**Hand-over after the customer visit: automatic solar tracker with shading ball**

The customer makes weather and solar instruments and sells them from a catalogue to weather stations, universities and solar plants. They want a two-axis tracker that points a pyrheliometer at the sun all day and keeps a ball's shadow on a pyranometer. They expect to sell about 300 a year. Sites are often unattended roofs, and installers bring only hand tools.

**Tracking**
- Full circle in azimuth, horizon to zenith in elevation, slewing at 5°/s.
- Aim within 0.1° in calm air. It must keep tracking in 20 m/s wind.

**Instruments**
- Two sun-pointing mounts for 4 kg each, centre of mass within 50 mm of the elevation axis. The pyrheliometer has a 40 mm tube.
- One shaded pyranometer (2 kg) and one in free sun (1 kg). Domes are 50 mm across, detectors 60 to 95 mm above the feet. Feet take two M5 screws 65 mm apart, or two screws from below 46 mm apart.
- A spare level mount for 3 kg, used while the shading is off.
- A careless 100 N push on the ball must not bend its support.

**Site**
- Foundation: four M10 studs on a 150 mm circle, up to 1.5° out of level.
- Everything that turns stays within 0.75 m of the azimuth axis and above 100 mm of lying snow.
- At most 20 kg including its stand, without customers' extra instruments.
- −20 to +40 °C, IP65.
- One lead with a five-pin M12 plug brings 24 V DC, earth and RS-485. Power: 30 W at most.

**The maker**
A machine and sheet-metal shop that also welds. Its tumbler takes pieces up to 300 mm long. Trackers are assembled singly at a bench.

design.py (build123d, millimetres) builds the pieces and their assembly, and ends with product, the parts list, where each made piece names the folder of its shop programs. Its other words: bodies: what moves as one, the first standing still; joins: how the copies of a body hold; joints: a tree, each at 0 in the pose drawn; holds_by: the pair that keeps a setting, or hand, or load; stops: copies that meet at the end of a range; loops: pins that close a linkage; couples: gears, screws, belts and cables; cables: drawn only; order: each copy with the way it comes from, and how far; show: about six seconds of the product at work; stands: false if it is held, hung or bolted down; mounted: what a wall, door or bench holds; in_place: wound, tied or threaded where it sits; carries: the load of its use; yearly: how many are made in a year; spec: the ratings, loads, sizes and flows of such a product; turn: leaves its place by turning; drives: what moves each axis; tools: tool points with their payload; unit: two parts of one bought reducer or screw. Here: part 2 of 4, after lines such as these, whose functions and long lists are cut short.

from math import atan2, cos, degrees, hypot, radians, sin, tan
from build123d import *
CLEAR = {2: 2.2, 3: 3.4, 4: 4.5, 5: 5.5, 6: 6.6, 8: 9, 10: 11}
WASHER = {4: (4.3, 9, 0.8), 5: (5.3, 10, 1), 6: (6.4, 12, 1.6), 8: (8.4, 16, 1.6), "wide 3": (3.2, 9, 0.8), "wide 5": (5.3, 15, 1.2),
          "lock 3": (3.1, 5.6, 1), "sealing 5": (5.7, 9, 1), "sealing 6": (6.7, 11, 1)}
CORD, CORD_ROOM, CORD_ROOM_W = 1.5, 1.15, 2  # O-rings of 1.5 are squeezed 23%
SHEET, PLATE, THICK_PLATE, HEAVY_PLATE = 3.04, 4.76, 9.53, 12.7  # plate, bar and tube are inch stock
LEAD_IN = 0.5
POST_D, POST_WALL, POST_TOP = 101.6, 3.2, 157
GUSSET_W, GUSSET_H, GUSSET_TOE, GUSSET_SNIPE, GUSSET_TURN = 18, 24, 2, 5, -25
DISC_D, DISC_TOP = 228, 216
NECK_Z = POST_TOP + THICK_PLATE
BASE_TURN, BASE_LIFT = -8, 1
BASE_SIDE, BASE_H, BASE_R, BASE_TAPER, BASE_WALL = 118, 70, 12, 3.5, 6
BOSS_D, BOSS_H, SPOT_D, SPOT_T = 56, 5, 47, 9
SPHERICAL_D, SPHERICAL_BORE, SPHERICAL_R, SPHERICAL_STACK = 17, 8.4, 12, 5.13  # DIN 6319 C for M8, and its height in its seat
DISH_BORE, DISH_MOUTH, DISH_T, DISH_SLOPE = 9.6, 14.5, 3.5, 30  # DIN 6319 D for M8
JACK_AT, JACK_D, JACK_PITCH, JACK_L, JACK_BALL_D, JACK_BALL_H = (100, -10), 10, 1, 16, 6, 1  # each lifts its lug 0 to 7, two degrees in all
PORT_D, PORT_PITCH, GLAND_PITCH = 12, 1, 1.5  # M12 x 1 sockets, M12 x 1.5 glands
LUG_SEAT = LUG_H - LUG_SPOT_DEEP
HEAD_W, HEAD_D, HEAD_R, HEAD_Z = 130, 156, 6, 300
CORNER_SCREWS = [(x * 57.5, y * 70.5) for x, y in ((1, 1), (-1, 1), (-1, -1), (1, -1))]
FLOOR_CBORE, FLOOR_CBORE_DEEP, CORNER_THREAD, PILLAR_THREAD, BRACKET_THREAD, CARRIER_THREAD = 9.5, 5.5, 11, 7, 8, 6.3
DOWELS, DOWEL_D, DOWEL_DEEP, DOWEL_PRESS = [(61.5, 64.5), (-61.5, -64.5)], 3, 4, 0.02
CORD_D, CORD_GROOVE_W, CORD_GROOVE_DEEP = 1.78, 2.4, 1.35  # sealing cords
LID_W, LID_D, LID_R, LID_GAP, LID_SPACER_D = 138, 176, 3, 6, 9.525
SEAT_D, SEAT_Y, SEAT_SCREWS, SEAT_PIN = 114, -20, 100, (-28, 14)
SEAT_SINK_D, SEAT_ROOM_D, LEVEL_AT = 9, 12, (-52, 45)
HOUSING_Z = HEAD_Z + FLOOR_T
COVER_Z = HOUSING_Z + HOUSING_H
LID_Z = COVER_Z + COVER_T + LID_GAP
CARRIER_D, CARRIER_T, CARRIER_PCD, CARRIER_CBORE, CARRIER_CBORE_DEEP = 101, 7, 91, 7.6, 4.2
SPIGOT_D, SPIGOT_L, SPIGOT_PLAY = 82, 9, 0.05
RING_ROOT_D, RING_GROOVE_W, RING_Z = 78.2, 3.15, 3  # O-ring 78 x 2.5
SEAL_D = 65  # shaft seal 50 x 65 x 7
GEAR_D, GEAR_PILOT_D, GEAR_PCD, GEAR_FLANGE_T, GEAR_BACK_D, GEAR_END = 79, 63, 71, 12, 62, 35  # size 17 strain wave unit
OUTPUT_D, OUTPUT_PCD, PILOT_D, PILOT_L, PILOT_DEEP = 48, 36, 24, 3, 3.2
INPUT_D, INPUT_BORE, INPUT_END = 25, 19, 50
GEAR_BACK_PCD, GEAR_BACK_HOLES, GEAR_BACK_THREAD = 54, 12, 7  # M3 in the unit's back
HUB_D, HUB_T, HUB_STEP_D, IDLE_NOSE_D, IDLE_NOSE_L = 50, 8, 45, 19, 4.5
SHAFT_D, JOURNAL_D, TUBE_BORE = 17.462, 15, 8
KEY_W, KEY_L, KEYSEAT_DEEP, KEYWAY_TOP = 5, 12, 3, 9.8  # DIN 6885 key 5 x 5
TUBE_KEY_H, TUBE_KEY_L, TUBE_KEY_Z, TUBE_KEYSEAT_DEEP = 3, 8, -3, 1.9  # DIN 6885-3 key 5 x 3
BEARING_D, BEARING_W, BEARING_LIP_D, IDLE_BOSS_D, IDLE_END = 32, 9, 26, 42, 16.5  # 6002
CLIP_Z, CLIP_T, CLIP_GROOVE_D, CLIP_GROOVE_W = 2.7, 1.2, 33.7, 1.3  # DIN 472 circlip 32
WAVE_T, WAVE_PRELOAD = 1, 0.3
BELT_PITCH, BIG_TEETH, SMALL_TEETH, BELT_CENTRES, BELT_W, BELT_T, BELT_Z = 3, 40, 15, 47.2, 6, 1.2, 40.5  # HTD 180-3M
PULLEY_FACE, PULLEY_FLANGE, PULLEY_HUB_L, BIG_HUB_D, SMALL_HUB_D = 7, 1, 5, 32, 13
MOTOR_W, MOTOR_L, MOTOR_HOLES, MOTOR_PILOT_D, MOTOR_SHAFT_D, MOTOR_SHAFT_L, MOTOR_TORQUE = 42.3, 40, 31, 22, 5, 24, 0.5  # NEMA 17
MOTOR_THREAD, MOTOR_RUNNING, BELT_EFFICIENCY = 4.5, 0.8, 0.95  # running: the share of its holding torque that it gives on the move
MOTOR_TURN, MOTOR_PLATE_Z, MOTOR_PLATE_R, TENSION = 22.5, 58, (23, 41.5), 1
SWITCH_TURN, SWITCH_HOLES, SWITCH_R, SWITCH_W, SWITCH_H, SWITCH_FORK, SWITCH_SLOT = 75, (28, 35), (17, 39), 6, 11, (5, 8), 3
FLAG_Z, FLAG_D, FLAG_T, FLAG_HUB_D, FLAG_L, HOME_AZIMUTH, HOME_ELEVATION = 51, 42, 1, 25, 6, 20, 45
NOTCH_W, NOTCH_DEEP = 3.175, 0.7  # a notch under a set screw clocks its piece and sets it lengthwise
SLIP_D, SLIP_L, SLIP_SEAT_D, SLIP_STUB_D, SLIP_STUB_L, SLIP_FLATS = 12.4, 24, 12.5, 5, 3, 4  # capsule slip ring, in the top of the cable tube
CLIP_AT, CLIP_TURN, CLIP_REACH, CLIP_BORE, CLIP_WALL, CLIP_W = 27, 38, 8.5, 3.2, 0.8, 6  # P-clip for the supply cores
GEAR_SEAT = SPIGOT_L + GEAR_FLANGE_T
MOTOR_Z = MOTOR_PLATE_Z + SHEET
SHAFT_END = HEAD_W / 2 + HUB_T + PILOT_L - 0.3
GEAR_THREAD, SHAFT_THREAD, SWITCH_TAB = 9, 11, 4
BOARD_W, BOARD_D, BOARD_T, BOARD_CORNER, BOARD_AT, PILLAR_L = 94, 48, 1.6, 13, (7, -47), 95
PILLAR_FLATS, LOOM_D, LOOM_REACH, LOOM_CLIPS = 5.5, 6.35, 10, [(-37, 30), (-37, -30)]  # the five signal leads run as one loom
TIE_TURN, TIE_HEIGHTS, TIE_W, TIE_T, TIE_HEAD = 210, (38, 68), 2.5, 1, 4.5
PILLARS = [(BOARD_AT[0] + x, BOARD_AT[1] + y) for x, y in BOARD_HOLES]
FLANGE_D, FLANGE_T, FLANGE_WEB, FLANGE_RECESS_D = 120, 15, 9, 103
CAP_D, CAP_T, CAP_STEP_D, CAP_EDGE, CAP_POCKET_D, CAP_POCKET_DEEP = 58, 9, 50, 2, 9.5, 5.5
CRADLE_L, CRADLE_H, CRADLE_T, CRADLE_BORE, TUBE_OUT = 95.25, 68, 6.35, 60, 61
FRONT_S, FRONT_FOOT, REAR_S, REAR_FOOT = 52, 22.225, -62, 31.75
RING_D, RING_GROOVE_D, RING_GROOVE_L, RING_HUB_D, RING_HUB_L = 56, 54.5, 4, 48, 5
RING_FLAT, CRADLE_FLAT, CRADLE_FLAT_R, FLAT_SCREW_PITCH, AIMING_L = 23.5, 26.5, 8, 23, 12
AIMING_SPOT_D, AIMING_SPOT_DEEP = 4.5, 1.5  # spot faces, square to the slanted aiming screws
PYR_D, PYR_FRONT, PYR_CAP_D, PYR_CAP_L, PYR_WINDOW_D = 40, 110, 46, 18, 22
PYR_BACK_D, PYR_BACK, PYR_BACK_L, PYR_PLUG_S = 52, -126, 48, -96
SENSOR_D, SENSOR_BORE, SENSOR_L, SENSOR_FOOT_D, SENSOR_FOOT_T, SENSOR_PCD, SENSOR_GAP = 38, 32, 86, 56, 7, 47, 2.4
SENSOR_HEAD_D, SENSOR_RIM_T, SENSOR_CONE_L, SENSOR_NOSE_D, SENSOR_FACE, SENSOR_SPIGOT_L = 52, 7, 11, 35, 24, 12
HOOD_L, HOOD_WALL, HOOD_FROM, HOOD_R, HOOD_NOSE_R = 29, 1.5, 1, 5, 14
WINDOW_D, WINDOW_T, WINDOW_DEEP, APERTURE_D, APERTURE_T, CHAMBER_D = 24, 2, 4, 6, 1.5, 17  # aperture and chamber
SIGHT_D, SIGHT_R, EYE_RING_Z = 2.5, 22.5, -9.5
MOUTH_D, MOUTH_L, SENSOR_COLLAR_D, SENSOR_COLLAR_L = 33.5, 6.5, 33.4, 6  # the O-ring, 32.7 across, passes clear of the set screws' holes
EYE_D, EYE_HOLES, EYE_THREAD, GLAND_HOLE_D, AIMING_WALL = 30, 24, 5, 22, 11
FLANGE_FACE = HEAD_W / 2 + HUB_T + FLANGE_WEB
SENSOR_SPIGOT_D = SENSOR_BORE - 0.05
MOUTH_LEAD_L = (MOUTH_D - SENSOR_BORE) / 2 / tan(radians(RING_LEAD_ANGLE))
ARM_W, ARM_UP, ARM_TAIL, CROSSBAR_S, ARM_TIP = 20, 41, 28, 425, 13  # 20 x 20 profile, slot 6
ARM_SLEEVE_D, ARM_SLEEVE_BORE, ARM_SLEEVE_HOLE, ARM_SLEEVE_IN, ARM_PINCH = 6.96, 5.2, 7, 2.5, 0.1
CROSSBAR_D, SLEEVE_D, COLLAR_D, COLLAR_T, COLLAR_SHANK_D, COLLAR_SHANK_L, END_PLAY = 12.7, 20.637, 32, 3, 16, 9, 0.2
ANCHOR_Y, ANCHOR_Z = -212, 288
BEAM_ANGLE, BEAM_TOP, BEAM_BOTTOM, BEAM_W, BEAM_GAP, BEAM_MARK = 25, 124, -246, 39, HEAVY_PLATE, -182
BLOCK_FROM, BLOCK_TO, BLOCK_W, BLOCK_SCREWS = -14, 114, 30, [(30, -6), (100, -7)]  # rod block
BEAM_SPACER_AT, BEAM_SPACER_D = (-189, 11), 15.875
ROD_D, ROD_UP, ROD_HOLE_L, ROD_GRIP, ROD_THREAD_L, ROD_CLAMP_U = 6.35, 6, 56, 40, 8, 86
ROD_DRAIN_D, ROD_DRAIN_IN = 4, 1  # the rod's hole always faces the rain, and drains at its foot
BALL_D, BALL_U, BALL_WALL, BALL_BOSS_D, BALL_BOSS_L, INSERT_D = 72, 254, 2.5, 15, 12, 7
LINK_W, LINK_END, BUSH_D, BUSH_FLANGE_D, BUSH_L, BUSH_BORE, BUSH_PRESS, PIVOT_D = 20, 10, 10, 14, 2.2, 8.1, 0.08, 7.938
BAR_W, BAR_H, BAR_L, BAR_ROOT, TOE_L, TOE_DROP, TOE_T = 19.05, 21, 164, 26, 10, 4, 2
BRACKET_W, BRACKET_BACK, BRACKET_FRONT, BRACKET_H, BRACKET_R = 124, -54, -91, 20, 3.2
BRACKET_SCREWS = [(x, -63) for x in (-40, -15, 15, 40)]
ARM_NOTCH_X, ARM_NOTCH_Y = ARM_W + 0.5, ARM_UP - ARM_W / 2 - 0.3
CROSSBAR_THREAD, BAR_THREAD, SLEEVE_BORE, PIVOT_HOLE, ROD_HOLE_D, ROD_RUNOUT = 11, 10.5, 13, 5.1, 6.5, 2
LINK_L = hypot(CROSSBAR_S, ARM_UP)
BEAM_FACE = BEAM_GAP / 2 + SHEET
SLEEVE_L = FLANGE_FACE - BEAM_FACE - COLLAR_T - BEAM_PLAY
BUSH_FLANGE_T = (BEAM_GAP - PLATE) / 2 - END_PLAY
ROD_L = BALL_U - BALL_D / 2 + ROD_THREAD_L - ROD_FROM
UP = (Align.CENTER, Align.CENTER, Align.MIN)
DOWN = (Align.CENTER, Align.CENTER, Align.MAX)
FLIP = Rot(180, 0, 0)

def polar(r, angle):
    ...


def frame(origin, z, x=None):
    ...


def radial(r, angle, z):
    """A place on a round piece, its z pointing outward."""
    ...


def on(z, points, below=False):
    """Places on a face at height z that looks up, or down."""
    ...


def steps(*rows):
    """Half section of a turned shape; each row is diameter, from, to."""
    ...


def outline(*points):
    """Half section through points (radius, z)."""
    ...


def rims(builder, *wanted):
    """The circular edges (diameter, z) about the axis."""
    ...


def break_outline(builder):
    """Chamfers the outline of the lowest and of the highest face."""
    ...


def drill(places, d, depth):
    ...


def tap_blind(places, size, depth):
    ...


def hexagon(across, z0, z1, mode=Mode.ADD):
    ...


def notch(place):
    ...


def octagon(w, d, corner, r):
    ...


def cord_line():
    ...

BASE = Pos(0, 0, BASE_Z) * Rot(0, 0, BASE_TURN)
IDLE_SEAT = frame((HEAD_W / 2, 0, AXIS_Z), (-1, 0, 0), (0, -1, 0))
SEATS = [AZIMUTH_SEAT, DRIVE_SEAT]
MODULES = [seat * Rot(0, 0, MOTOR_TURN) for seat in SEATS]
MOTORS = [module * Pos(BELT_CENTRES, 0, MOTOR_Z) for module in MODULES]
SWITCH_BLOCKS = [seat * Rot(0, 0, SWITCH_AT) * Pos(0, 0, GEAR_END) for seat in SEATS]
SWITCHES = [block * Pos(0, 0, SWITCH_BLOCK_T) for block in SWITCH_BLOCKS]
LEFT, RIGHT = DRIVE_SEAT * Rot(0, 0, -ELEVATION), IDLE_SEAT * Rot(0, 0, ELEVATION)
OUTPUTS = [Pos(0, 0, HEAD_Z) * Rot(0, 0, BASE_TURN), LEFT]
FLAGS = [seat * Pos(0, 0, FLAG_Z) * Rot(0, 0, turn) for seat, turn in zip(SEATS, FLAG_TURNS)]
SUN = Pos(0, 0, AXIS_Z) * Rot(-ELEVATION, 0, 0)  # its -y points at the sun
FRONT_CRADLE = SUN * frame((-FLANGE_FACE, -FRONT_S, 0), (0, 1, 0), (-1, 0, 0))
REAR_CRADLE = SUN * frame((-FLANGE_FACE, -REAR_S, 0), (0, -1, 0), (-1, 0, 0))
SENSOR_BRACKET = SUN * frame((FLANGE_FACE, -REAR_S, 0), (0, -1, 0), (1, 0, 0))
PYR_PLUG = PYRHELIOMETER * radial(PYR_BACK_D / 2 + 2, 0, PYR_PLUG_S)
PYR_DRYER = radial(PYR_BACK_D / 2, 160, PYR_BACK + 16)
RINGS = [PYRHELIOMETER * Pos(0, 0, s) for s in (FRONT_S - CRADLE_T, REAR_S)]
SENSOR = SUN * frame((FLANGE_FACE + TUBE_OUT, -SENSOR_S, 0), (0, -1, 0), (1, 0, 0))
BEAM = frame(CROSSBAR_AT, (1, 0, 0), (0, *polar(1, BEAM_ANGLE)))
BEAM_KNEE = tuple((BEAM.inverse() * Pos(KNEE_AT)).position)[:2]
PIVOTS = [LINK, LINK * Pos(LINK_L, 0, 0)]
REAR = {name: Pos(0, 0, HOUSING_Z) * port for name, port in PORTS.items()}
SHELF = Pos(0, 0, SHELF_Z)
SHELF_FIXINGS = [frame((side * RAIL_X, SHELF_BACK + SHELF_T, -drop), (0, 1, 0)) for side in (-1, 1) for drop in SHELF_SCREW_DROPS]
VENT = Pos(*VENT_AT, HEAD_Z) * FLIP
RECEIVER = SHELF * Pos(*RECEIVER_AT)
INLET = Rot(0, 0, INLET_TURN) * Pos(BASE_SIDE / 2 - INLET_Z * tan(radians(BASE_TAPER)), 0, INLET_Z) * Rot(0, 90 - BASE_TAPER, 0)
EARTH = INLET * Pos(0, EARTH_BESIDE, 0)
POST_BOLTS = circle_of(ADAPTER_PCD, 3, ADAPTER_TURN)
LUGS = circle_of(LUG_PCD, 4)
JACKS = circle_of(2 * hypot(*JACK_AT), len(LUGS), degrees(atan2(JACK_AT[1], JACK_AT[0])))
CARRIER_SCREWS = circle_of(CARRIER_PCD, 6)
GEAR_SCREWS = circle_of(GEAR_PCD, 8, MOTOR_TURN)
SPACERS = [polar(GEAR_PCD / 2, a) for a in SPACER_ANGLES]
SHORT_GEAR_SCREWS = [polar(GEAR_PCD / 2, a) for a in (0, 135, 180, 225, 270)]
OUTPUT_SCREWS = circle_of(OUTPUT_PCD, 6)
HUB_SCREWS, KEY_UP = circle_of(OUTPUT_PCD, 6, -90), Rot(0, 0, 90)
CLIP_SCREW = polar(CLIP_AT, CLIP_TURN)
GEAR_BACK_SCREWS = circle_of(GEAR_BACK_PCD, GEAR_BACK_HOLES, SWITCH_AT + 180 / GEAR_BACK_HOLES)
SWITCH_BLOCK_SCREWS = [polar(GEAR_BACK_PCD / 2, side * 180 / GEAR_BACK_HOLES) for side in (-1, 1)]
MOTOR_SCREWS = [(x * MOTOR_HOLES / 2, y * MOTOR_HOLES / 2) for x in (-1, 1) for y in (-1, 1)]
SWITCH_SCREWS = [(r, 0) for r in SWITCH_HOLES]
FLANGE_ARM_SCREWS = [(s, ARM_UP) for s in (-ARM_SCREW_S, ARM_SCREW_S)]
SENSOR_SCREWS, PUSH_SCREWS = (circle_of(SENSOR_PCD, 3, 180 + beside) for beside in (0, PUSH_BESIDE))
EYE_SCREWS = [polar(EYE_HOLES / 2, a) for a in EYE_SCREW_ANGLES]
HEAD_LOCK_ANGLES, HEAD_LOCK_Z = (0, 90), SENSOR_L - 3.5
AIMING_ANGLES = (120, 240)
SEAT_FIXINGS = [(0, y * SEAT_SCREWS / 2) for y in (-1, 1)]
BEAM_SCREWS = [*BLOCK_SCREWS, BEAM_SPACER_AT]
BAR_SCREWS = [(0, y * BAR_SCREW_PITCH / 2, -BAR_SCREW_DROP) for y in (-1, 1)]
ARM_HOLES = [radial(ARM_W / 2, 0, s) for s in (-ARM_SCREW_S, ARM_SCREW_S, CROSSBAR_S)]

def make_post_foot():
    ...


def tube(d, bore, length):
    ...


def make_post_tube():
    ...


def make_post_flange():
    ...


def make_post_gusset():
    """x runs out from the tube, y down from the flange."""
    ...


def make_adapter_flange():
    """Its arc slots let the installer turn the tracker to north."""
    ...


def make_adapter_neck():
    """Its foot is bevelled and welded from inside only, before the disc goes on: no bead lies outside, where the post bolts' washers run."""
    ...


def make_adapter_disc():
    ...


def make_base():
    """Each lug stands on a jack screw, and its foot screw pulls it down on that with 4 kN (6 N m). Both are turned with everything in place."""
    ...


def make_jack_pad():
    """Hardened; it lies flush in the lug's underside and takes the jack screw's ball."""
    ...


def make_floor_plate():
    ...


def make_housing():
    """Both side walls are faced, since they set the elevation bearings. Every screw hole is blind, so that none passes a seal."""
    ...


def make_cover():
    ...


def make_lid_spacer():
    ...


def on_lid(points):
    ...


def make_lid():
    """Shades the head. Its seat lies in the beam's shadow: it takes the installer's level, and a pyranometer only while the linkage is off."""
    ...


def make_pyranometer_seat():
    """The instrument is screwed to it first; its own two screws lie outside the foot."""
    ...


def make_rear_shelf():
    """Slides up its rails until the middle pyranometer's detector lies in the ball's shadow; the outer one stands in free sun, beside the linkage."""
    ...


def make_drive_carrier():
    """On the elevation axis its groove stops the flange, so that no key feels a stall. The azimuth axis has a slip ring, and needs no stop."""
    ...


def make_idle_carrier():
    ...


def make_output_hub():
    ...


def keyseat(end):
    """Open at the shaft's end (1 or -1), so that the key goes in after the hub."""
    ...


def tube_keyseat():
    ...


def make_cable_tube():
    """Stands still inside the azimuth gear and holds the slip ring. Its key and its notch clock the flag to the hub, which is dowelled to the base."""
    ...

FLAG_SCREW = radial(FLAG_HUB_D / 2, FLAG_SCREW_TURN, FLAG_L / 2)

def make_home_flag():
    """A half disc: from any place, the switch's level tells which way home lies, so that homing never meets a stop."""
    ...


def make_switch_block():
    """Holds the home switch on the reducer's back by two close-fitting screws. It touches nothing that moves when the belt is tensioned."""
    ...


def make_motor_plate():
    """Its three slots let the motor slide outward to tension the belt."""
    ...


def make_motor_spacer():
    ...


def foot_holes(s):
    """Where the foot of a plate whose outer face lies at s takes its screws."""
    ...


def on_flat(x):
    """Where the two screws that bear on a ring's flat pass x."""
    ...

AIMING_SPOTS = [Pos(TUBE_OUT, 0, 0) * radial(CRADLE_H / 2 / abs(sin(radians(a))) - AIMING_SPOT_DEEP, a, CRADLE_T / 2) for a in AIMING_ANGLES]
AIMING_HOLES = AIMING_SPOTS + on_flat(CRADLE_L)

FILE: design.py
def angle_plate(foot, s):
    with BuildPart() as plate:
        Box(CRADLE_L, CRADLE_H, CRADLE_T, align=(Align.MIN, Align.CENTER, Align.MIN))
        Box(CRADLE_T, CRADLE_H, foot, align=(Align.MIN, Align.CENTER, Align.MIN))
        drill(foot_holes(s), CLEAR[5], CRADLE_T)
    return plate.part


def cradle_opening():
    with BuildSketch() as opening:
        with Locations((TUBE_OUT, 0)):
            Circle(CRADLE_BORE / 2)
        with Locations((TUBE_OUT + CRADLE_FLAT, 0)):
            Rectangle(CRADLE_BORE, CRADLE_BORE, align=(Align.MIN, Align.CENTER), mode=Mode.SUBTRACT)
        fillet(opening.vertices().group_by(Axis.X)[-1], CRADLE_FLAT_R)
    return opening.sketch


def cradle_plate(foot, s):
    """The two slanted screws hold the aim. With the two outer ones slackened by 2, the instrument slides out rearward with its rings on."""
    with BuildPart() as plate:
        add(angle_plate(foot, s))
        extrude(cradle_opening(), CRADLE_T, mode=Mode.SUBTRACT)
        with Locations(*AIMING_SPOTS):
            Cylinder(AIMING_SPOT_D / 2, 2 * AIMING_SPOT_DEEP, align=UP, mode=Mode.SUBTRACT)
        drill(AIMING_HOLES, 3, CRADLE_BORE / 2)
    return plate.part


def make_front_cradle_plate():
    with BuildPart() as plate:
        add(cradle_plate(FRONT_FOOT, FRONT_S))
        with Locations((0, ARM_NOTCH_Y, 0)):  # room for the arm
            Box(ARM_NOTCH_X, ARM_W, FRONT_FOOT, align=Align.MIN, mode=Mode.SUBTRACT)
    return plate.part


def make_rear_cradle_plate():
    return cradle_plate(REAR_FOOT, REAR_S)


def make_sensor_bracket():
    """The sensor stands on three push screws and is pulled down on them by three more: tightened to 1 N m, they lock its aim metal to metal."""
    with BuildPart() as plate:
        add(angle_plate(REAR_FOOT, REAR_S))
        drill(on(CRADLE_T, [(TUBE_OUT, 0)]), GLAND_HOLE_D, CRADLE_T)
        drill(on(CRADLE_T, [(TUBE_OUT + x, y) for x, y in SENSOR_SCREWS]), CLEAR[4], CRADLE_T)
        drill(on(CRADLE_T, [(TUBE_OUT + x, y) for x, y in PUSH_SCREWS]), 5, CRADLE_T)
    return plate.part


RING_SCREW = radial(RING_HUB_D / 2, -90, CRADLE_T + RING_HUB_L / 2)


def make_retaining_ring():
    """Stays on the pyrheliometer's tube. Two aiming screws bear on its flat and two in its groove, which is wide enough for a degree of tilt."""
    top, groove = CRADLE_T + RING_HUB_L, (CRADLE_T - RING_GROOVE_L) / 2
    with BuildPart() as ring:
        revolve(steps((RING_D, 0, groove), (RING_GROOVE_D, 0, CRADLE_T), (RING_D, CRADLE_T - groove, CRADLE_T), (RING_HUB_D, 0, top)), Axis.Z)
        drill(on(top, [(0, 0)]), PYR_D + 0.2, top)
        chamfer(rims(ring, (RING_HUB_D, top), (PYR_D + 0.2, top), (PYR_D + 0.2, 0)), 0.4)
        with Locations((RING_FLAT, 0, 0)):
            Box(RING_D, RING_D, top, align=(Align.MIN, Align.CENTER, Align.MIN), mode=Mode.SUBTRACT)
        drill([RING_SCREW], 3, RING_HUB_D / 4)
    return ring.part


def make_sensor_body():
    with BuildPart() as body:
        revolve(steps((SENSOR_FOOT_D, 0, SENSOR_FOOT_T), (SENSOR_D, 0, SENSOR_L)), Axis.Z)
        revolve(steps((SENSOR_BORE, SENSOR_L - SENSOR_SPIGOT_L - 2, SENSOR_L), (SENSOR_BORE - 1, SENSOR_FOOT_T + 1, SENSOR_L), (PORT_D, 0, SENSOR_L)), Axis.Z, mode=Mode.SUBTRACT)
        drill(on(SENSOR_L, [(0, 0)]), MOUTH_D, MOUTH_L)
        with Locations((0, 0, SENSOR_L - MOUTH_L)):
            Cone(SENSOR_BORE / 2, MOUTH_D / 2, MOUTH_LEAD_L, align=DOWN, mode=Mode.SUBTRACT)
        chamfer(rims(body, (SENSOR_FOOT_D, 0), (SENSOR_FOOT_D, SENSOR_FOOT_T), (MOUTH_D, SENSOR_L)), LEAD_IN)
        drill(on(SENSOR_FOOT_T, SENSOR_SCREWS), 4, SENSOR_FOOT_T)
        drill([radial(SENSOR_D / 2, a, HEAD_LOCK_Z) for a in HEAD_LOCK_ANGLES], 3, SENSOR_D / 4)
    return body.part


def hood_cut():
    """Side view of what is milled from the nose tube to leave the hood."""
    tip, far = SENSOR_NOSE_D / 2 - HOOD_WALL - 1, SENSOR_FACE + HOOD_L
    with BuildSketch(Plane.YZ) as cut:
        Polygon((-SENSOR_NOSE_D, SENSOR_FACE), (HOOD_FROM, SENSOR_FACE), (HOOD_FROM, far - 9), (tip, far), (-SENSOR_NOSE_D, far), align=None)
        fillet(cut.vertices().sort_by_distance((HOOD_FROM, far - 9, 0))[0], HOOD_NOSE_R)
        fillet(cut.vertices().sort_by_distance((HOOD_FROM, SENSOR_FACE, 0))[0], HOOD_R)
    return cut.sketch


HEAD_NOTCH = radial(SENSOR_COLLAR_D / 2, HEAD_LOCK_ANGLES[0], HEAD_LOCK_Z - SENSOR_L)


def make_sensor_head():
    spigot_d, cone_end, seat = SENSOR_SPIGOT_D, SENSOR_RIM_T + SENSOR_CONE_L, SENSOR_FACE - WINDOW_DEEP
    far = SENSOR_FACE + HOOD_L
    with BuildPart() as head:
        revolve(steps((spigot_d, -SENSOR_SPIGOT_L, 0), (SENSOR_COLLAR_D, -SENSOR_COLLAR_L, 0), (SENSOR_HEAD_D, 0, SENSOR_RIM_T), (SENSOR_NOSE_D, 0, far)), Axis.Z)
        with Locations((0, 0, SENSOR_RIM_T)):
            Cone(SENSOR_HEAD_D / 2, SENSOR_NOSE_D / 2, cone_end - SENSOR_RIM_T, align=UP)
        revolve(steps((CHAMBER_D, -SENSOR_SPIGOT_L, seat - APERTURE_T), (APERTURE_D, 0, far), (WINDOW_D, seat, far), (SENSOR_NOSE_D - 2 * HOOD_WALL, SENSOR_FACE, far)), Axis.Z, mode=Mode.SUBTRACT)
        chamfer(rims(head, (spigot_d, -SENSOR_SPIGOT_L), (SENSOR_COLLAR_D, -SENSOR_COLLAR_L), (SENSOR_HEAD_D, 0), (WINDOW_D, SENSOR_FACE)), LEAD_IN)
        revolve(steps((SENSOR_BORE, EYE_RING_Z - CORD_ROOM_W / 2, EYE_RING_Z + CORD_ROOM_W / 2)) - steps((SENSOR_BORE - 2 * CORD_ROOM, -SENSOR_SPIGOT_L, 0)), Axis.Z, mode=Mode.SUBTRACT)
        extrude(hood_cut(), SENSOR_NOSE_D, both=True, mode=Mode.SUBTRACT)
        notch(HEAD_NOTCH)
        drill(on(0, [(-SIGHT_R, 0)], below=True), SIGHT_D, cone_end)
        tap_blind(on(-SENSOR_SPIGOT_L, EYE_SCREWS, below=True), 2, EYE_THREAD)
    return head.part


def make_sensor_board():
    with BuildPart() as board:
        Cylinder(EYE_D / 2, BOARD_T, align=UP)
        drill(on(BOARD_T, EYE_SCREWS), CLEAR[2], BOARD_T)
    return board.part


# ---------------------------------------------------------------- shading linkage
def arm_section():
    """20 x 20 T-slot profile: mouth 6.2, lips 1.8, 11 wide inside, 6.1 deep."""
    half = [(10.5, 3.1), (8.2, 3.1), (8.2, 5.5), (6.6, 5.5), (3.9, 2.8)]
    with BuildSketch() as section:
        RectangleRounded(ARM_W, ARM_W, 1.5)
        Circle(2.1, mode=Mode.SUBTRACT)
        with PolarLocations(0, 4):
            Polygon(*half, *[(x, -y) for x, y in reversed(half)], align=None, mode=Mode.SUBTRACT)
    return section.sketch


def make_arm():
    with BuildPart() as arm:
        extrude(Pos(0, 0, -ARM_TAIL) * arm_section(), ARM_TAIL + CROSSBAR_S + ARM_TIP)
        drill(ARM_HOLES, ARM_SLEEVE_HOLE, ARM_W)
    return arm.part


def make_arm_sleeve():
    """Takes the screw's preload past the profile's thin lips, and dowels the arm to flange or crossbar."""
    return tube(ARM_SLEEVE_D, ARM_SLEEVE_BORE, ARM_SLEEVE_IN + ARM_W - ARM_PINCH)


def make_crossbar():
    with BuildPart() as bar:
        Cylinder(CROSSBAR_D / 2, 2 * FLANGE_FACE)
        chamfer(bar.edges().filter_by(GeomType.CIRCLE), LEAD_IN)
        ends = on(FLANGE_FACE, [(0, 0)]) + on(-FLANGE_FACE, [(0, 0)], below=True)
        tap_blind(ends, 5, CROSSBAR_THREAD)
        drill(ends, ARM_SLEEVE_HOLE, ARM_SLEEVE_IN)
    return bar.part


def make_crossbar_sleeve():
    return tube(SLEEVE_D, SLEEVE_BORE, SLEEVE_L)


def flanged_bush(flange_d, flange_t, d, length, bore):
    """Its bore allows for the press; its flange keeps it in place when frost loosens it."""
    with BuildPart() as bush:
        revolve(steps((flange_d, 0, flange_t), (d, -length, 0)), Axis.Z)
        drill(on(flange_t, [(0, 0)]), bore, flange_t + length)
        chamfer(rims(bush, (d, -length)), 0.3)
    return bush.part


def make_pivot_collar():
    return flanged_bush(COLLAR_D, COLLAR_T, COLLAR_SHANK_D + BUSH_PRESS, COLLAR_SHANK_L, CROSSBAR_D + 0.2)


def beam_plate(screw_hole):
    with BuildPart() as plate:
        with BuildSketch():
            with Locations((BEAM_BOTTOM, 0)):
                RectangleRounded(BEAM_TOP - BEAM_BOTTOM, BEAM_W, 1.5, align=(Align.MIN, Align.CENTER))
        extrude(amount=SHEET)
        break_outline(plate)
        drill(on(SHEET, [(0, 0)]), COLLAR_SHANK_D + 0.3, SHEET)
        drill(on(SHEET, [BEAM_KNEE]), PIVOT_HOLE, SHEET)
        drill(on(SHEET, BEAM_SCREWS), screw_hole, SHEET)
    return plate.part


def make_left_beam_plate():
    with BuildPart() as plate:
        add(beam_plate(3))
        with Locations((BEAM_MARK, 0, 0)):  # scribed line
            Box(0.3, BEAM_W, 0.3, align=UP, mode=Mode.SUBTRACT)
    return plate.part


def make_right_beam_plate():
    return beam_plate(CLEAR[3])


ROD_MOUTH = frame((BLOCK_TO, ROD_UP, BEAM_GAP / 2), (1, 0, 0))
ROD_CLAMP = frame((ROD_CLAMP_U, BLOCK_W / 2, BEAM_GAP / 2), (0, 1, 0))
ROD_DRAIN = frame((BLOCK_TO - ROD_HOLE_L + ROD_DRAIN_IN, -BLOCK_W / 2, BEAM_GAP / 2), (0, -1, 0))


def make_rod_block():
    with BuildPart() as block:
        with BuildSketch():
            with Locations((BLOCK_FROM, 0)):
                RectangleRounded(BLOCK_TO - BLOCK_FROM, BLOCK_W, 3, align=(Align.MIN, Align.CENTER))
        extrude(amount=BEAM_GAP)
        drill(on(BEAM_GAP, [(0, 0)]), COLLAR_SHANK_D, BEAM_GAP)
        drill(on(BEAM_GAP, BLOCK_SCREWS), CLEAR[3], BEAM_GAP)
        drill([ROD_MOUTH], ROD_HOLE_D, ROD_HOLE_L)
        with Locations(ROD_MOUTH * Pos(0, 0, -ROD_HOLE_L)):
            Cone(0, ROD_HOLE_D / 2, 0.3 * ROD_HOLE_D, align=DOWN, mode=Mode.SUBTRACT)
        drill([ROD_CLAMP], 4, BLOCK_W / 2 - ROD_UP)
        drill([ROD_DRAIN], ROD_DRAIN_D, BLOCK_W / 2 + ROD_UP)
    return block.part


def make_beam_spacer():
    return tube(BEAM_SPACER_D, CLEAR[3], BEAM_GAP)


def make_ball_rod():
    """Hardened, so that a push of 100 N on the ball leaves it straight."""
    with BuildPart() as rod:
        revolve(steps((ROD_D, 0, ROD_L - ROD_THREAD_L - ROD_RUNOUT), (6, 0, ROD_L)), Axis.Z)
        chamfer(rims(rod, (ROD_D, 0), (6, ROD_L)), 0.6)
    return rod.part


def make_ball():
    top = BALL_D / 2
    with BuildPart() as ball:
        Sphere(top)
        Sphere(top - BALL_WALL, mode=Mode.SUBTRACT)  # hollow
        with Locations((0, 0, top - 1)):
            Cylinder(BALL_BOSS_D / 2, BALL_BOSS_L, align=DOWN)
        drill(on(top, [(0, 0)]), INSERT_D, top)
    return ball.part


def make_lower_link():
    with BuildPart() as link:
        with BuildSketch():
            with Locations((-LINK_END, 0)):
                RectangleRounded(LINK_L + 2 * LINK_END, LINK_W, 1.5, align=(Align.MIN, Align.CENTER))
        extrude(amount=PLATE)
        break_outline(link)
        drill(on(PLATE, [(0, 0), (LINK_L, 0)]), BUSH_D, PLATE)
    return link.part


def make_link_bush():
    return flanged_bush(BUSH_FLANGE_D, BUSH_FLANGE_T, BUSH_D + BUSH_PRESS, BUSH_L, BUSH_BORE)


def make_pivot_sleeve():
    return tube(PIVOT_D, PIVOT_HOLE, BEAM_GAP)


BAR_PIVOT = frame((BRACKET_FRONT - ANCHOR_Y, BAR_W / 2, ANCHOR_Z - HEAD_Z), (0, 1, 0))


def bar_slot():
    with BuildSketch() as slot:
        with Locations((BAR_L, 0)):
            SlotOverall(2 * (BAR_L - BAR_ROOT), BEAM_GAP)
    return slot.sketch


def make_anchor_bar():
    """A fork, tied at its tip by a toe that lies under the link's lowest place."""
    with BuildPart() as bar:
        Box(BAR_L, BAR_W, BAR_H, align=(Align.MIN, Align.CENTER, Align.MAX))
        with Locations((BAR_L, 0, 0)):
            Box(TOE_L, BAR_W, BAR_H + TOE_DROP + TOE_T, align=(Align.MAX, Align.CENTER, Align.MAX))
        extrude(bar_slot(), -BAR_H - TOE_DROP, mode=Mode.SUBTRACT)
        drill([BAR_PIVOT], PIVOT_HOLE, BAR_W)
        tap_blind([frame(p, (-1, 0, 0)) for p in BAR_SCREWS], 5, BAR_THREAD)
    return bar.part


def make_anchor_bracket():
    with BuildPart() as bracket:
        with BuildSketch(Plane.YZ) as section:
            Polygon((BRACKET_BACK, 0), (BRACKET_FRONT, 0), (BRACKET_FRONT, -BRACKET_H), (BRACKET_FRONT + SHEET, -BRACKET_H),
                    (BRACKET_FRONT + SHEET, -SHEET), (BRACKET_BACK, -SHEET), align=None)
            fillet(section.vertices().sort_by_distance((BRACKET_FRONT + SHEET, -SHEET, 0))[0], BRACKET_R)
            fillet(section.vertices().sort_by_distance((BRACKET_FRONT, 0, 0))[0], BRACKET_R + SHEET)
        extrude(amount=BRACKET_W / 2, both=True)
        drill(on(0, BRACKET_SCREWS), CLEAR[4], SHEET)
        drill([frame((y, BRACKET_FRONT, z), (0, -1, 0)) for _, y, z in BAR_SCREWS], CLEAR[5], SHEET)
    return bracket.part


# ---------------------------------------------------------------- bought units
def make_reducer_body():
    """Circular spline and outer ring of the cross-roller bearing."""
    with BuildPart() as body:
        revolve(steps((GEAR_PILOT_D - 0.03, 1, SPIGOT_L), (GEAR_D, SPIGOT_L, GEAR_SEAT), (GEAR_BACK_D, GEAR_SEAT, GEAR_END)), Axis.Z)
        revolve(steps((OUTPUT_D + 0.1, 0, 30), (OUTPUT_D + 7.1, 4.95, 12.05), (INPUT_D + 0.1, 0, GEAR_END)), Axis.Z, mode=Mode.SUBTRACT)
        drill(on(GEAR_SEAT, GEAR_SCREWS), CLEAR[4], GEAR_FLANGE_T)
        drill(on(GEAR_END, GEAR_BACK_SCREWS), 3, GEAR_BACK_THREAD)
    return body.part


def make_reducer_output():
    """Flexspline and inner ring of the cross-roller bearing."""
    with BuildPart() as output:
        revolve(steps((OUTPUT_D, 0, 29.9), (OUTPUT_D + 7, 5, 12)), Axis.Z)
        revolve(steps((PILOT_D, 0, PILOT_DEEP), (INPUT_BORE, 0, 30), (INPUT_D + 0.1, 13, 30), (OUTPUT_D - 2, 20, 30)), Axis.Z, mode=Mode.SUBTRACT)
        drill(on(0, OUTPUT_SCREWS, below=True), 5, 10)
    return output.part


def make_wave_generator():
    with BuildPart() as wave:
        revolve(steps((INPUT_D, 13.1, INPUT_END), (OUTPUT_D - 2.1, 22, 29.9)), Axis.Z)
        drill(on(INPUT_END, [(0, 0)]), INPUT_BORE, INPUT_END)
        with Locations((-INPUT_D / 2, 0, INPUT_END)):
            Box(1, INPUT_D, 6, align=DOWN, mode=Mode.SUBTRACT)
    return wave.part


def tip_d(teeth):
    return teeth * BELT_PITCH / 3.1416 - 0.76


PULLEY_SCREW_Z = PULLEY_FACE / 2 + PULLEY_FLANGE + PULLEY_HUB_L / 2


def pulley(teeth, hub_d, bore):
    edge = PULLEY_FACE / 2 + PULLEY_FLANGE
    with BuildPart() as wheel:
        with BuildSketch():
            Circle(tip_d(teeth) / 2)
            with PolarLocations(tip_d(teeth) / 2 - 0.35, teeth):
                Circle(0.95, mode=Mode.SUBTRACT)
        extrude(amount=PULLEY_FACE / 2, both=True)
        revolve(steps((tip_d(teeth) + 3.5, -edge, -PULLEY_FACE / 2), (tip_d(teeth) + 3.5, PULLEY_FACE / 2, edge), (hub_d, edge, edge + PULLEY_HUB_L)), Axis.Z)
        Cylinder(bore / 2, 4 * edge + PULLEY_HUB_L, mode=Mode.SUBTRACT)
        drill([radial(hub_d / 2, 180, PULLEY_SCREW_Z)], 3, hub_d / 2)
    return wheel.part


def make_belt():
    big, small = tip_d(BIG_TEETH) / 2, tip_d(SMALL_TEETH) / 2
    lean = 90 - degrees(atan2(big - small, (BELT_CENTRES ** 2 - (big - small) ** 2) ** 0.5))
    with BuildPart() as belt:
        with BuildSketch():
            for back, mode in ((BELT_T, Mode.ADD), (0, Mode.SUBTRACT)):
                (bx, by), (sx, sy) = polar(big + back, lean), polar(small + back, lean)
                with BuildLine():
                    ThreePointArc((bx, by), (-big - back, 0), (bx, -by))
                    Line((bx, -by), (BELT_CENTRES + sx, -sy))
                    ThreePointArc((BELT_CENTRES + sx, -sy), (BELT_CENTRES + small + back, 0), (BELT_CENTRES + sx, sy))
                    Line((BELT_CENTRES + sx, sy), (bx, by))
                make_face(mode=mode)
        extrude(amount=BELT_W / 2, both=True)
    return belt.part


def make_motor_stator():
    with BuildPart() as stator:
        for z0, z1, corner in ((0, 9, 4), (9, MOTOR_L - 9, 6), (MOTOR_L - 9, MOTOR_L, 4)):
            extrude(Pos(0, 0, z0) * octagon(MOTOR_W, MOTOR_W, corner, 1), z1 - z0)
        Cylinder(MOTOR_PILOT_D / 2, 2, align=DOWN)
        revolve(steps((MOTOR_SHAFT_D + 0.06, -2, MOTOR_L - 2), (22.1, 7.9, MOTOR_L - 7.9)), Axis.Z, mode=Mode.SUBTRACT)
        drill(on(0, MOTOR_SCREWS, below=True), 3, MOTOR_THREAD)
    return stator.part

def make_motor_rotor():
    with BuildPart() as rotor:
        revolve(steps((MOTOR_SHAFT_D, -MOTOR_SHAFT_L, MOTOR_L - 3), (22, 8, MOTOR_L - 8)), Axis.Z)
        with Locations((-MOTOR_SHAFT_D / 2, 0, -MOTOR_SHAFT_L)):
            Box(1, MOTOR_SHAFT_D, 16, align=UP, mode=Mode.SUBTRACT)
    return rotor.part


def make_home_switch():
    corner, (tip, tail), (slot, fork) = (Align.MIN, Align.CENTER, Align.MIN), SWITCH_R, SWITCH_FORK
    with BuildPart() as switch:
        with Locations((tip, 0, 0)):
            Box(fork, SWITCH_W, SWITCH_H, align=corner)
            Box(tail - tip, SWITCH_W, SWITCH_TAB, align=corner)
        with Locations((tip, 0, SWITCH_TAB)):
            Box(slot, SWITCH_W, SWITCH_SLOT, align=corner, mode=Mode.SUBTRACT)
        drill(on(SWITCH_TAB, SWITCH_SCREWS), 3.2, SWITCH_TAB)
    return switch.part


def make_slip_ring_stator():
    return turned_unit([(SLIP_D, -SLIP_L, 0)], [(SLIP_STUB_D + 0.06, -3, 0), (8.1, 2.95 - SLIP_L, -2.95)])


def make_slip_ring_rotor():
    with BuildPart() as rotor:
        revolve(steps((SLIP_STUB_D, -3, SLIP_STUB_L), (8, 3 - SLIP_L, -3)), Axis.Z)
        with Locations(*[(0, side * (SLIP_FLATS + SLIP_STUB_D) / 2, SLIP_STUB_L) for side in (-1, 1)]):
            Box(SLIP_STUB_D, SLIP_STUB_D, SLIP_STUB_L - 0.5, align=DOWN, mode=Mode.SUBTRACT)
    return rotor.part


def make_shaft_seal():
    r, rim = HUB_D / 2, SEAL_D / 2
    with BuildPart() as seal:
        revolve(outline((rim, 0), (rim, CARRIER_T), (rim - 1.5, CARRIER_T), (rim - 1.5, 1.5), (r + 2.5, 1.5), (r + 2.5, 5.5), (r + 0.8, 5.5), (r - 0.3, 4.5), (r + 0.8, 2.5), (r + 0.8, 0)), Axis.Z)
    return seal.part


def o_ring(bore, cord):
    with BuildPart() as ring:
        Torus((bore + cord) / 2, cord / 2)
    return ring.part


def make_sealing_cord():
    path = cord_line().face().outer_wire()
    with BuildPart() as cord:
        with BuildSketch(Plane(path @ 0, z_dir=path % 0)):
            Circle(CORD_D / 2)
        sweep(path=path)
    return cord.part


def make_circlip():
    """Keeps the idle bearing in its carrier while that is off the shaft; fitted, the bearing floats 0.5 clear of it."""
    with BuildPart() as clip:
        with BuildSketch():
            Circle(CLIP_GROOVE_D / 2)
            Circle(CLIP_GROOVE_D / 2 - 3.2, mode=Mode.SUBTRACT)
            eyes = [polar(BEARING_D / 2 - 2.4, side * 28) for side in (-1, 1)]
            with Locations(*eyes):
                Circle(2.4)
            Polygon((0, 0), polar(BEARING_D, -17), polar(BEARING_D, 17), align=None, mode=Mode.SUBTRACT)
            with Locations(*eyes):
                Circle(1.25, mode=Mode.SUBTRACT)
        extrude(amount=CLIP_T)
    return clip.part


def make_wave_washer():
    """Four waves; it stands higher than its room, and so preloads the idle bearing."""
    strip, rise, quarter = 0.35, WAVE_T + WAVE_PRELOAD, (BEARING_D + BEARING_LIP_D) / 8
    crests = [(k * quarter, strip - rise if k % 2 else 0) for k in range(-3, 4)]
    with BuildPart() as spring:
        with BuildSketch(Plane.XZ):
            with BuildLine():
                for lift in (0, -strip):
                    Spline([(x, z + lift) for x, z in crests], tangents=[(1, 0)] * len(crests))
                for x, z in (crests[0], crests[-1]):
                    Line((x, z), (x, z - strip))
            make_face()
        extrude(amount=BEARING_D, both=True)
        Cylinder(BEARING_D / 2 - 0.25, 4 * rise, mode=Mode.INTERSECT)
        Cylinder(BEARING_LIP_D / 2, 4 * rise, mode=Mode.SUBTRACT)
    return spring.part


def make_key():
    with BuildPart() as key:
        extrude(keyseat(1), -KEY_W)
        Box(KEY_W, SHAFT_D + KEY_W, 2 * SHAFT_END, mode=Mode.INTERSECT)
    return key.part


def make_tube_key():
    with BuildPart() as key:
        extrude(tube_keyseat(), -TUBE_KEY_H)
    return key.part


def pillar(length):
    with BuildPart() as piece:
        hexagon(PILLAR_FLATS, 0, length)
        Cylinder(1.5, 6, align=DOWN)
        drill(on(length, [(0, 0)]), 3, 8)
    return piece.part


def turned_unit(rows, hollows=(), flats=None):
    with BuildPart() as unit:
        revolve(steps(*rows), Axis.Z)
        if flats:
            hexagon(*flats)
        if hollows:
            revolve(steps(*hollows), Axis.Z, mode=Mode.SUBTRACT)
    return unit.part


SOCKET_NOSE = 4


def make_socket():
    return turned_unit([(PORT_D, -8, SOCKET_NOSE + 9)], [(8, SOCKET_NOSE + 2, SOCKET_NOSE + 9)], (15, 0, SOCKET_NOSE))


def make_plug_ring():
    return turned_unit([(16, 0, 3), (15, 0, 12)], [(PORT_D, 0, 9), (9, 0, 12)])


PLUG_L = 68


def make_plug_body():
    with BuildPart() as plug:
        revolve(steps((9, 9, 12), (16, 12, 28), (17.5, 28, 34)), Axis.Z)
        revolve(outline((0, 34), (7.5, 34), (4.5, PLUG_L), (0, PLUG_L)), Axis.Z)
        for z in range(42, PLUG_L - 4, 7):
            revolve(steps((18, z, z + 1.2)) - steps((15 - (z - 34) * 0.18 - 1.6, z, z + 1.2)), Axis.Z, mode=Mode.SUBTRACT)
    return plug.part


def make_gland():
    return turned_unit([(PORT_D, -8, 5.5), (16.7, 5.5, 17), (14.5, 17, 20), (12, 20, 22)], [(6, -8, 22)], (15, 0, 3.5))


def p_clip(bore, reach):
    """Its screw stands at the origin, and its loop lies toward -x, its bore along y."""
    with BuildPart() as clip:
        with BuildSketch(Plane.XZ):
            with Locations((CLIP_W / 2, 0)):
                Rectangle(reach + CLIP_W / 2, 2 * CLIP_WALL, align=(Align.MAX, Align.MIN))
            with Locations((-reach, bore / 2 + CLIP_WALL)):
                Circle(bore / 2 + CLIP_WALL)
                Circle(bore / 2, mode=Mode.SUBTRACT)
        extrude(amount=CLIP_W / 2, both=True)
        drill(on(2 * CLIP_WALL, [(0, 0)]), 3.2, 2 * CLIP_WALL)
    return clip.part


TIE_SPAN = (PILLAR_FLATS + LOOM_D) / 2


def make_cable_tie():
    """Round a pillar at the origin and the loom beside it."""
    with BuildPart() as tie:
        with BuildSketch():
            with Locations((TIE_SPAN / 2, 0)):
                SlotCenterToCenter(TIE_SPAN, LOOM_D + 2 * TIE_T)
                SlotCenterToCenter(TIE_SPAN, LOOM_D, mode=Mode.SUBTRACT)
        extrude(amount=TIE_W / 2, both=True)
        with Locations((TIE_SPAN / 2, LOOM_D / 2, 0)):
            Box(TIE_HEAD, TIE_HEAD, TIE_HEAD, align=(Align.CENTER, Align.MIN, Align.CENTER))
    return tie.part


def make_pyrheliometer():
    with BuildPart() as body:
        revolve(steps((PYR_D, PYR_BACK, PYR_FRONT - 4), (PYR_BACK_D, PYR_BACK, PYR_BACK + PYR_BACK_L)), Axis.Z)
        chamfer(rims(body, (PYR_BACK_D, PYR_BACK), (PYR_BACK_D, PYR_BACK + PYR_BACK_L)), 1.5)
        with Locations(radial(PYR_BACK_D / 2 + 2, 0, PYR_PLUG_S)):
            Box(22, 22, 7, align=DOWN)
            Cylinder(PORT_D / 2, 9, align=UP)
        drill([PYR_DRYER], PORT_D, 8)
        drill(on(PYR_FRONT - 4, [(0, 0)]), PYR_WINDOW_D + 4, 2)
        drill(on(PYR_FRONT - 4, [(0, 0)]), PYR_WINDOW_D, PYR_FRONT - REAR_S)
    return body.part


def make_pyrheliometer_cap():
    with BuildPart() as cap:
        revolve(steps((PYR_CAP_D, -PYR_CAP_L, 0)), Axis.Z)
        revolve(steps((PYR_D, -PYR_CAP_L, -4), (PYR_WINDOW_D, -4, 0)), Axis.Z, mode=Mode.SUBTRACT)
        chamfer(rims(cap, (PYR_CAP_D, 0), (PYR_CAP_D, -PYR_CAP_L)), 0.8)
    return cap.part


# ---------------------------------------------------------------- fasteners
KEYS = {2: 1.5, 3: 2.5, 4: 3, 5: 4, 6: 5}


def cap_screw(size, length):
    head_d = {2: 3.8, 3: 5.5, 4: 7, 5: 8.5, 6: 10}[size]
    with BuildPart() as screw:
        revolve(steps((size, -length, 0), (head_d, 0, size)), Axis.Z)
        chamfer(rims(screw, (head_d, size), (size, -length)), size / 10)
        hexagon(KEYS[size], size * 0.45, size, Mode.SUBTRACT)
    return screw.part


def hex_screw(size, length):
    across, h = {5: (8, 3.5), 8: (13, 5.3)}[size]
    with BuildPart() as screw:
        hexagon(across, 0, h)
        revolve(outline((0, 0), (across / 2, 0), (across, h / 2), (across / 2, h), (0, h)), Axis.Z, mode=Mode.INTERSECT)
        Cylinder(size / 2, length, align=DOWN)
    return screw.part


def button_screw(size, length):
    r, h = {3: 2.85, 4: 3.8, 5: 4.75, 8: 7}[size], 0.55 * size
    with BuildPart() as screw:
        revolve(outline((0, -length), (size / 2, -length), (size / 2, 0), (r, 0), (r, 0.15 * h), (0.9 * r, 0.4 * h), (0.68 * r, 0.76 * h), (0.42 * r, h), (0, h)), Axis.Z)
        hexagon(0.63 * size, 0.3 * h, h, Mode.SUBTRACT)
    return screw.part


def countersunk_screw(size, length):
    r = 1.12 * size
    with BuildPart() as screw:
        revolve(outline((0, -length), (size / 2, -length), (size / 2, size / 2 - r), (r, 0), (0, 0)), Axis.Z)
        hexagon(0.63 * size, -0.44 * size, 0, Mode.SUBTRACT)
    return screw.part


def set_screw(size, length):
    with BuildPart() as screw:
        revolve(steps((size, -length, 0)), Axis.Z)
        chamfer(rims(screw, (size, -length)), 0.12 * size)
        hexagon(size / 2, -0.39 * length, 0, Mode.SUBTRACT)
    return screw.part


def washer(size):
    bore, d, t = WASHER[size]
    return tube(d, bore, t)


def make_dished_washer():
    with BuildPart() as dish:
        add(tube(SPHERICAL_D, DISH_BORE, DISH_T))
        with Locations((0, 0, DISH_T)):
            Cone(0, DISH_MOUTH / 2, DISH_MOUTH / 2 * tan(radians(DISH_SLOPE)), align=DOWN, mode=Mode.SUBTRACT)
    return dish.part


def make_spherical_washer():
    """As it lies in its dished washer, which stands on z = 0."""
    centre = DISH_T - DISH_MOUTH / 2 * tan(radians(DISH_SLOPE)) + SPHERICAL_R / cos(radians(DISH_SLOPE))
    with BuildPart() as ball:
        add(tube(SPHERICAL_D, SPHERICAL_BORE, SPHERICAL_STACK))
        with Locations((0, 0, centre)):
            Sphere(SPHERICAL_R, mode=Mode.INTERSECT)
    return ball.part


def make_jack_screw():
    tail = -JACK_BALL_H - JACK_L
    with BuildPart() as screw:
        revolve(steps((JACK_BALL_D, tail, 0), (JACK_D, tail, -JACK_BALL_H)), Axis.Z)
        chamfer(rims(screw, (JACK_D, tail), (JACK_D, -JACK_BALL_H)), 0.7)
        hexagon(JACK_D / 2, tail, tail + JACK_D / 2, Mode.SUBTRACT)
    return screw.part


def lock_nut(size):
    across, body, whole = 1.6 * size, 0.94 * size, 1.24 * size
    return turned_unit([(0.9 * across, 0, whole)], [(size, 0, whole)], (across, 0, body))


def dowel(d, length):
    with BuildPart() as pin:
        Cylinder(d / 2, length, align=UP)
        chamfer(pin.edges().filter_by(GeomType.CIRCLE), d / 10)
    return pin.part


def placed(places, piece):
    return [place * piece for place in places]


def each(frames, places):
    return [f * p for f in frames for p in places]


def lifted(places, by):
    return [place * Pos(0, 0, by) for place in places]


# Where the washers lie; each screw's head stands one washer higher
W4, W5, W6, W8, WIDE3, WIDE5, LOCK3, SEAL5, SEAL6 = (washer_size[2] for washer_size in WASHER.values())
FLANGE_OUT = -HUB_T - FLANGE_WEB
AT_POST_BOLTS = on(NECK_Z, POST_BOLTS)
AT_LUGS, AT_JACKS = each([BASE], on(LUG_SEAT, LUGS)), each([BASE], on(0, JACKS))
GUSSETS = [Rot(0, 0, GUSSET_TURN + 120 * k) * frame((POST_D / 2, -PLATE / 2, POST_TOP - THICK_PLATE), (0, 1, 0), (1, 0, 0)) for k in range(3)]
CLIP = MODULES[1] * Pos(*CLIP_SCREW, MOTOR_Z) * Rot(0, 0, CLIP_TURN)
AT_LOOM_CLIPS = on(HOUSING_Z, LOOM_CLIPS)
TIES = [Pos(*PILLARS[1], HOUSING_Z + height) * Rot(0, 0, TIE_TURN) for height in TIE_HEIGHTS]
CAPS = each([LEFT, RIGHT], on(FLANGE_OUT, [(0, 0)], below=True))
AT_SHAFT_ENDS = lifted(CAPS, CAP_T)
AT_BASE_SCREWS, AT_FLANGE_SCREWS = (each([output], on(FLANGE_OUT, OUTPUT_SCREWS, below=True)) for output in OUTPUTS)
AT_MOTOR_SCREWS = each(MOTORS, on(-SHEET, MOTOR_SCREWS, below=True))
AT_SPACER_SCREWS = each(MODULES, on(MOTOR_Z, SPACERS))
AT_SWITCH_SCREWS = each(SWITCHES, on(SWITCH_TAB, SWITCH_SCREWS))
AT_SHELF_SCREWS = each([SHELF], SHELF_FIXINGS)
AT_FEET = each([FRONT_CRADLE], foot_holes(FRONT_S)) + each([REAR_CRADLE, SENSOR_BRACKET], foot_holes(REAR_S))
AT_ARM_ROOTS = each([LEFT, RIGHT], on(FLANGE_OUT - ARM_W, FLANGE_ARM_SCREWS, below=True))
BOTH_SIDES = [FLIP, Location()]
AT_ARM_TIPS = lifted(each([BEAM], BOTH_SIDES), FLANGE_FACE + ARM_W)
AT_BEAM_SCREWS = each([BEAM], on(BEAM_FACE, BEAM_SCREWS))
AT_PIVOT_HEADS = [pivot * Pos(0, 0, face) for pivot, face in zip(PIVOTS, (BAR_W / 2, BEAM_FACE))]
AT_PIVOT_NUTS = [pivot * FLIP * Pos(0, 0, face) for pivot, face in zip(PIVOTS, (BAR_W / 2, BEAM_FACE))]
AT_SENSOR_SCREWS = each([SENSOR], on(-SENSOR_GAP - CRADLE_T, SENSOR_SCREWS, below=True))
BIG_PULLEYS = lifted(MODULES, BELT_Z)
SMALL_PULLEYS = lifted(MOTORS, BELT_Z - MOTOR_Z)
SOCKETS = [REAR[name] for name in ("pyrheliometer", "sensor", "diffuse", "global")]
PLUGS = [PYR_PLUG, *lifted(SOCKETS[:2], SOCKET_NOSE)]
AIMING_SCREWS = each(RINGS, [radial(RING_GROOVE_D / 2 + AIMING_L, a, CRADLE_T / 2) for a in AIMING_ANGLES] + on_flat(RING_FLAT + AIMING_L))
LOCK_SCREWS = ([p * radial(INPUT_D / 2 - 0.5 + 4, 180, PULLEY_SCREW_Z) for p in BIG_PULLEYS]
               + [p * radial(MOTOR_SHAFT_D / 2 - 0.5 + 4, 180, PULLEY_SCREW_Z) for p in SMALL_PULLEYS]
               + [f * FLAG_SCREW * Pos(0, 0, (SHAFT_D - FLAG_HUB_D) / 2 + 4 - NOTCH_DEEP) for f in FLAGS]
               + [r * RING_SCREW * Pos(0, 0, (PYR_D - RING_HUB_D) / 2 + 4) for r in RINGS]
               + [SENSOR * radial(SENSOR_COLLAR_D / 2 + 4 - deep, a, HEAD_LOCK_Z) for a, deep in zip(HEAD_LOCK_ANGLES, (NOTCH_DEEP, 0))])
LID_TOP = LID_Z + PLATE
SHAFT = SUN * frame((0, 0, 0), (1, 0, 0), (0, 1, 0))

if __name__ == "__main__":
    assembly = Compound(children=[
        Location() * make_post_foot(),  # Post foot-1
        Pos(0, 0, THICK_PLATE) * make_post_tube(),  # Post tube-1
        Pos(0, 0, POST_TOP - THICK_PLATE) * make_post_flange(),  # Post flange-1
        *placed(GUSSETS, make_post_gusset()),  # Post gusset
        Pos(0, 0, POST_TOP) * make_adapter_flange(),  # Adapter flange-1
        Pos(0, 0, NECK_Z) * make_adapter_neck(),  # Adapter neck-1
        Pos(0, 0, DISC_TOP - HEAVY_PLATE) * Rot(0, 0, BASE_TURN) * make_adapter_disc(),  # Adapter disc-1
        *placed(AT_POST_BOLTS, washer(8)),  # Post washer
        *placed(lifted(AT_POST_BOLTS, W8), hex_screw(8, 25)),  # Post bolt
        BASE * make_base(),  # Base-1
        *placed(AT_JACKS, make_jack_pad()),  # Jack pad
        *placed(AT_JACKS, make_jack_screw()),  # Jack screw
        *placed(AT_LUGS, make_dished_washer()),  # Foot washer
        *placed(AT_LUGS, make_spherical_washer()),  # Spherical washer
        *placed(lifted(AT_LUGS, SPHERICAL_STACK), button_screw(8, 35)),  # Foot screw
        *placed([BASE * EARTH, BASE * EARTH * Pos(0, 0, W5)], washer(5)),  # Earth washer
        BASE * EARTH * Pos(0, 0, 2 * W5) * hex_screw(5, 10),  # Earth screw-1
        *placed([BASE * Pos(0, 0, BASE_H + BOSS_H - SPOT_T) * FLIP, SENSOR * FLIP, REAR["receiver"]], make_gland()),  # Gland
        BASE * INLET * make_socket(),  # Supply socket-1
        *placed(SOCKETS, make_socket()),  # Instrument socket
        *placed(lifted(SOCKETS[2:], SOCKET_NOSE), turned_unit([(15, 0, 11)], [(PORT_D, 0, 9)])),  # Socket cap

        Pos(0, 0, HEAD_Z) * make_floor_plate(),  # Floor plate-1
        Pos(0, 0, HOUSING_Z) * make_housing(),  # Housing-1
        Pos(0, 0, COVER_Z) * make_cover(),  # Cover-1
        *placed([Pos(0, 0, HOUSING_Z - CORD_GROOVE_DEEP / 2), Pos(0, 0, COVER_Z + CORD_GROOVE_DEEP / 2)], make_sealing_cord()),  # Sealing cord
        *placed(on(HOUSING_Z - DOWEL_DEEP, DOWELS), dowel(DOWEL_D, 8)),  # Housing dowel
        *placed(on(HEAD_Z + FLOOR_CBORE_DEEP, CORNER_SCREWS, below=True), cap_screw(5, 16)),  # Floor screw
        *placed(on(LID_Z - LID_GAP, CORNER_SCREWS), make_lid_spacer()),  # Lid spacer
        Pos(0, 0, LID_Z) * make_lid(),  # Lid-1
        *placed(on(LID_TOP, CORNER_SCREWS), button_screw(5, 25)),  # Lid screw
        Pos(0, SEAT_Y, LID_TOP) * make_pyranometer_seat(),  # Pyranometer seat-1
        *placed(on(LID_TOP + PLATE, on_lid(SEAT_FIXINGS)), countersunk_screw(4, 10)),  # Seat screw
        Pos(*on_lid([SEAT_PIN])[0], LID_Z) * dowel(DOWEL_D, 8),  # Seat pin-1
        Pos(*LEVEL_AT, LID_TOP) * turned_unit([(4, -4, 0), (11, 0, 9)], [(8.5, 8.3, 9)]),  # Bubble level-1
        VENT * turned_unit([(PORT_D, -6, 0), (15, 0, 8)], flats=(16, 0, 4)),  # Vent-1
        REAR["desiccant"] * turned_unit([(PORT_D, -6, 0), (10, -22, 0), (14, 0, 7)], flats=(17, 0, 5)),  # Desiccant cartridge-1
        SHELF * make_rear_shelf(),  # Rear shelf-1
        *placed(AT_SHELF_SCREWS, washer(6)),  # Shelf washer
        *placed(lifted(AT_SHELF_SCREWS, W6), cap_screw(6, 20)),  # Shelf screw
        RECEIVER * turned_unit([(PORT_D, -8, 0), (36, 0, 12), (30, 0, 15)]),  # Satellite receiver-1

        *placed(SEATS, make_drive_carrier()),  # Drive carrier
        IDLE_SEAT * make_idle_carrier(),  # Idle carrier-1
        *placed(lifted([*SEATS, IDLE_SEAT], RING_Z + RING_GROOVE_W / 2), o_ring(78, 2.5)),  # Carrier O-ring
        *placed(lifted([*SEATS, IDLE_SEAT], -CARRIER_T), make_shaft_seal()),  # Shaft seal
        *placed(each([*SEATS, IDLE_SEAT], on(CARRIER_CBORE_DEEP - CARRIER_T, CARRIER_SCREWS, below=True)), cap_screw(4, 8)),  # Carrier screw
        *placed(SEATS, make_reducer_body()),  # Reducer body
        *placed(OUTPUTS, make_reducer_output()),  # Reducer output
        *placed(MODULES, make_wave_generator()),  # Wave generator
        *placed(each(MODULES, on(GEAR_SEAT, SHORT_GEAR_SCREWS)), cap_screw(4, 20)),  # Reducer screw
        *placed(BIG_PULLEYS, pulley(BIG_TEETH, BIG_HUB_D, INPUT_D + 0.02)),  # Input pulley
        *placed(SMALL_PULLEYS, pulley(SMALL_TEETH, SMALL_HUB_D, MOTOR_SHAFT_D + 0.02)),  # Motor pulley
        *placed(BIG_PULLEYS, make_belt()),  # Belt
        *placed(MOTORS, make_motor_stator()),  # Motor stator
        *placed(MOTORS, make_motor_rotor()),  # Motor rotor
        *placed(AT_MOTOR_SCREWS + AT_SWITCH_SCREWS, washer("lock 3")),  # Lock washer
        *placed(lifted(AT_MOTOR_SCREWS, LOCK3), cap_screw(3, 8)),  # Motor screw
        *placed(lifted(MODULES, MOTOR_PLATE_Z), make_motor_plate()),  # Motor plate
        *placed(each(MODULES, on(GEAR_SEAT, SPACERS)), make_motor_spacer()),  # Motor spacer
        *placed(AT_SPACER_SCREWS, washer(4)),  # Spacer washer
        *placed(lifted(AT_SPACER_SCREWS, W4), cap_screw(4, 60)),  # Spacer screw
        *placed(SWITCH_BLOCKS, make_switch_block()),  # Switch block
        *placed(each(SWITCHES, on(0, SWITCH_BLOCK_SCREWS)), cap_screw(3, 16)),  # Switch block screw
        *placed(SWITCHES, make_home_switch()),  # Home switch
        *placed(lifted(AT_SWITCH_SCREWS, LOCK3), cap_screw(3, 10)),  # Switch screw
        *placed(FLAGS, make_home_flag()),  # Home flag
        *placed(LOCK_SCREWS, set_screw(3, 4)),  # Lock screw
        *placed(each(OUTPUTS, [KEY_UP]), make_output_hub()),  # Output hub
        OUTPUTS[0] * make_cable_tube(),  # Cable tube-1
        OUTPUTS[0] * make_tube_key(),  # Tube key-1
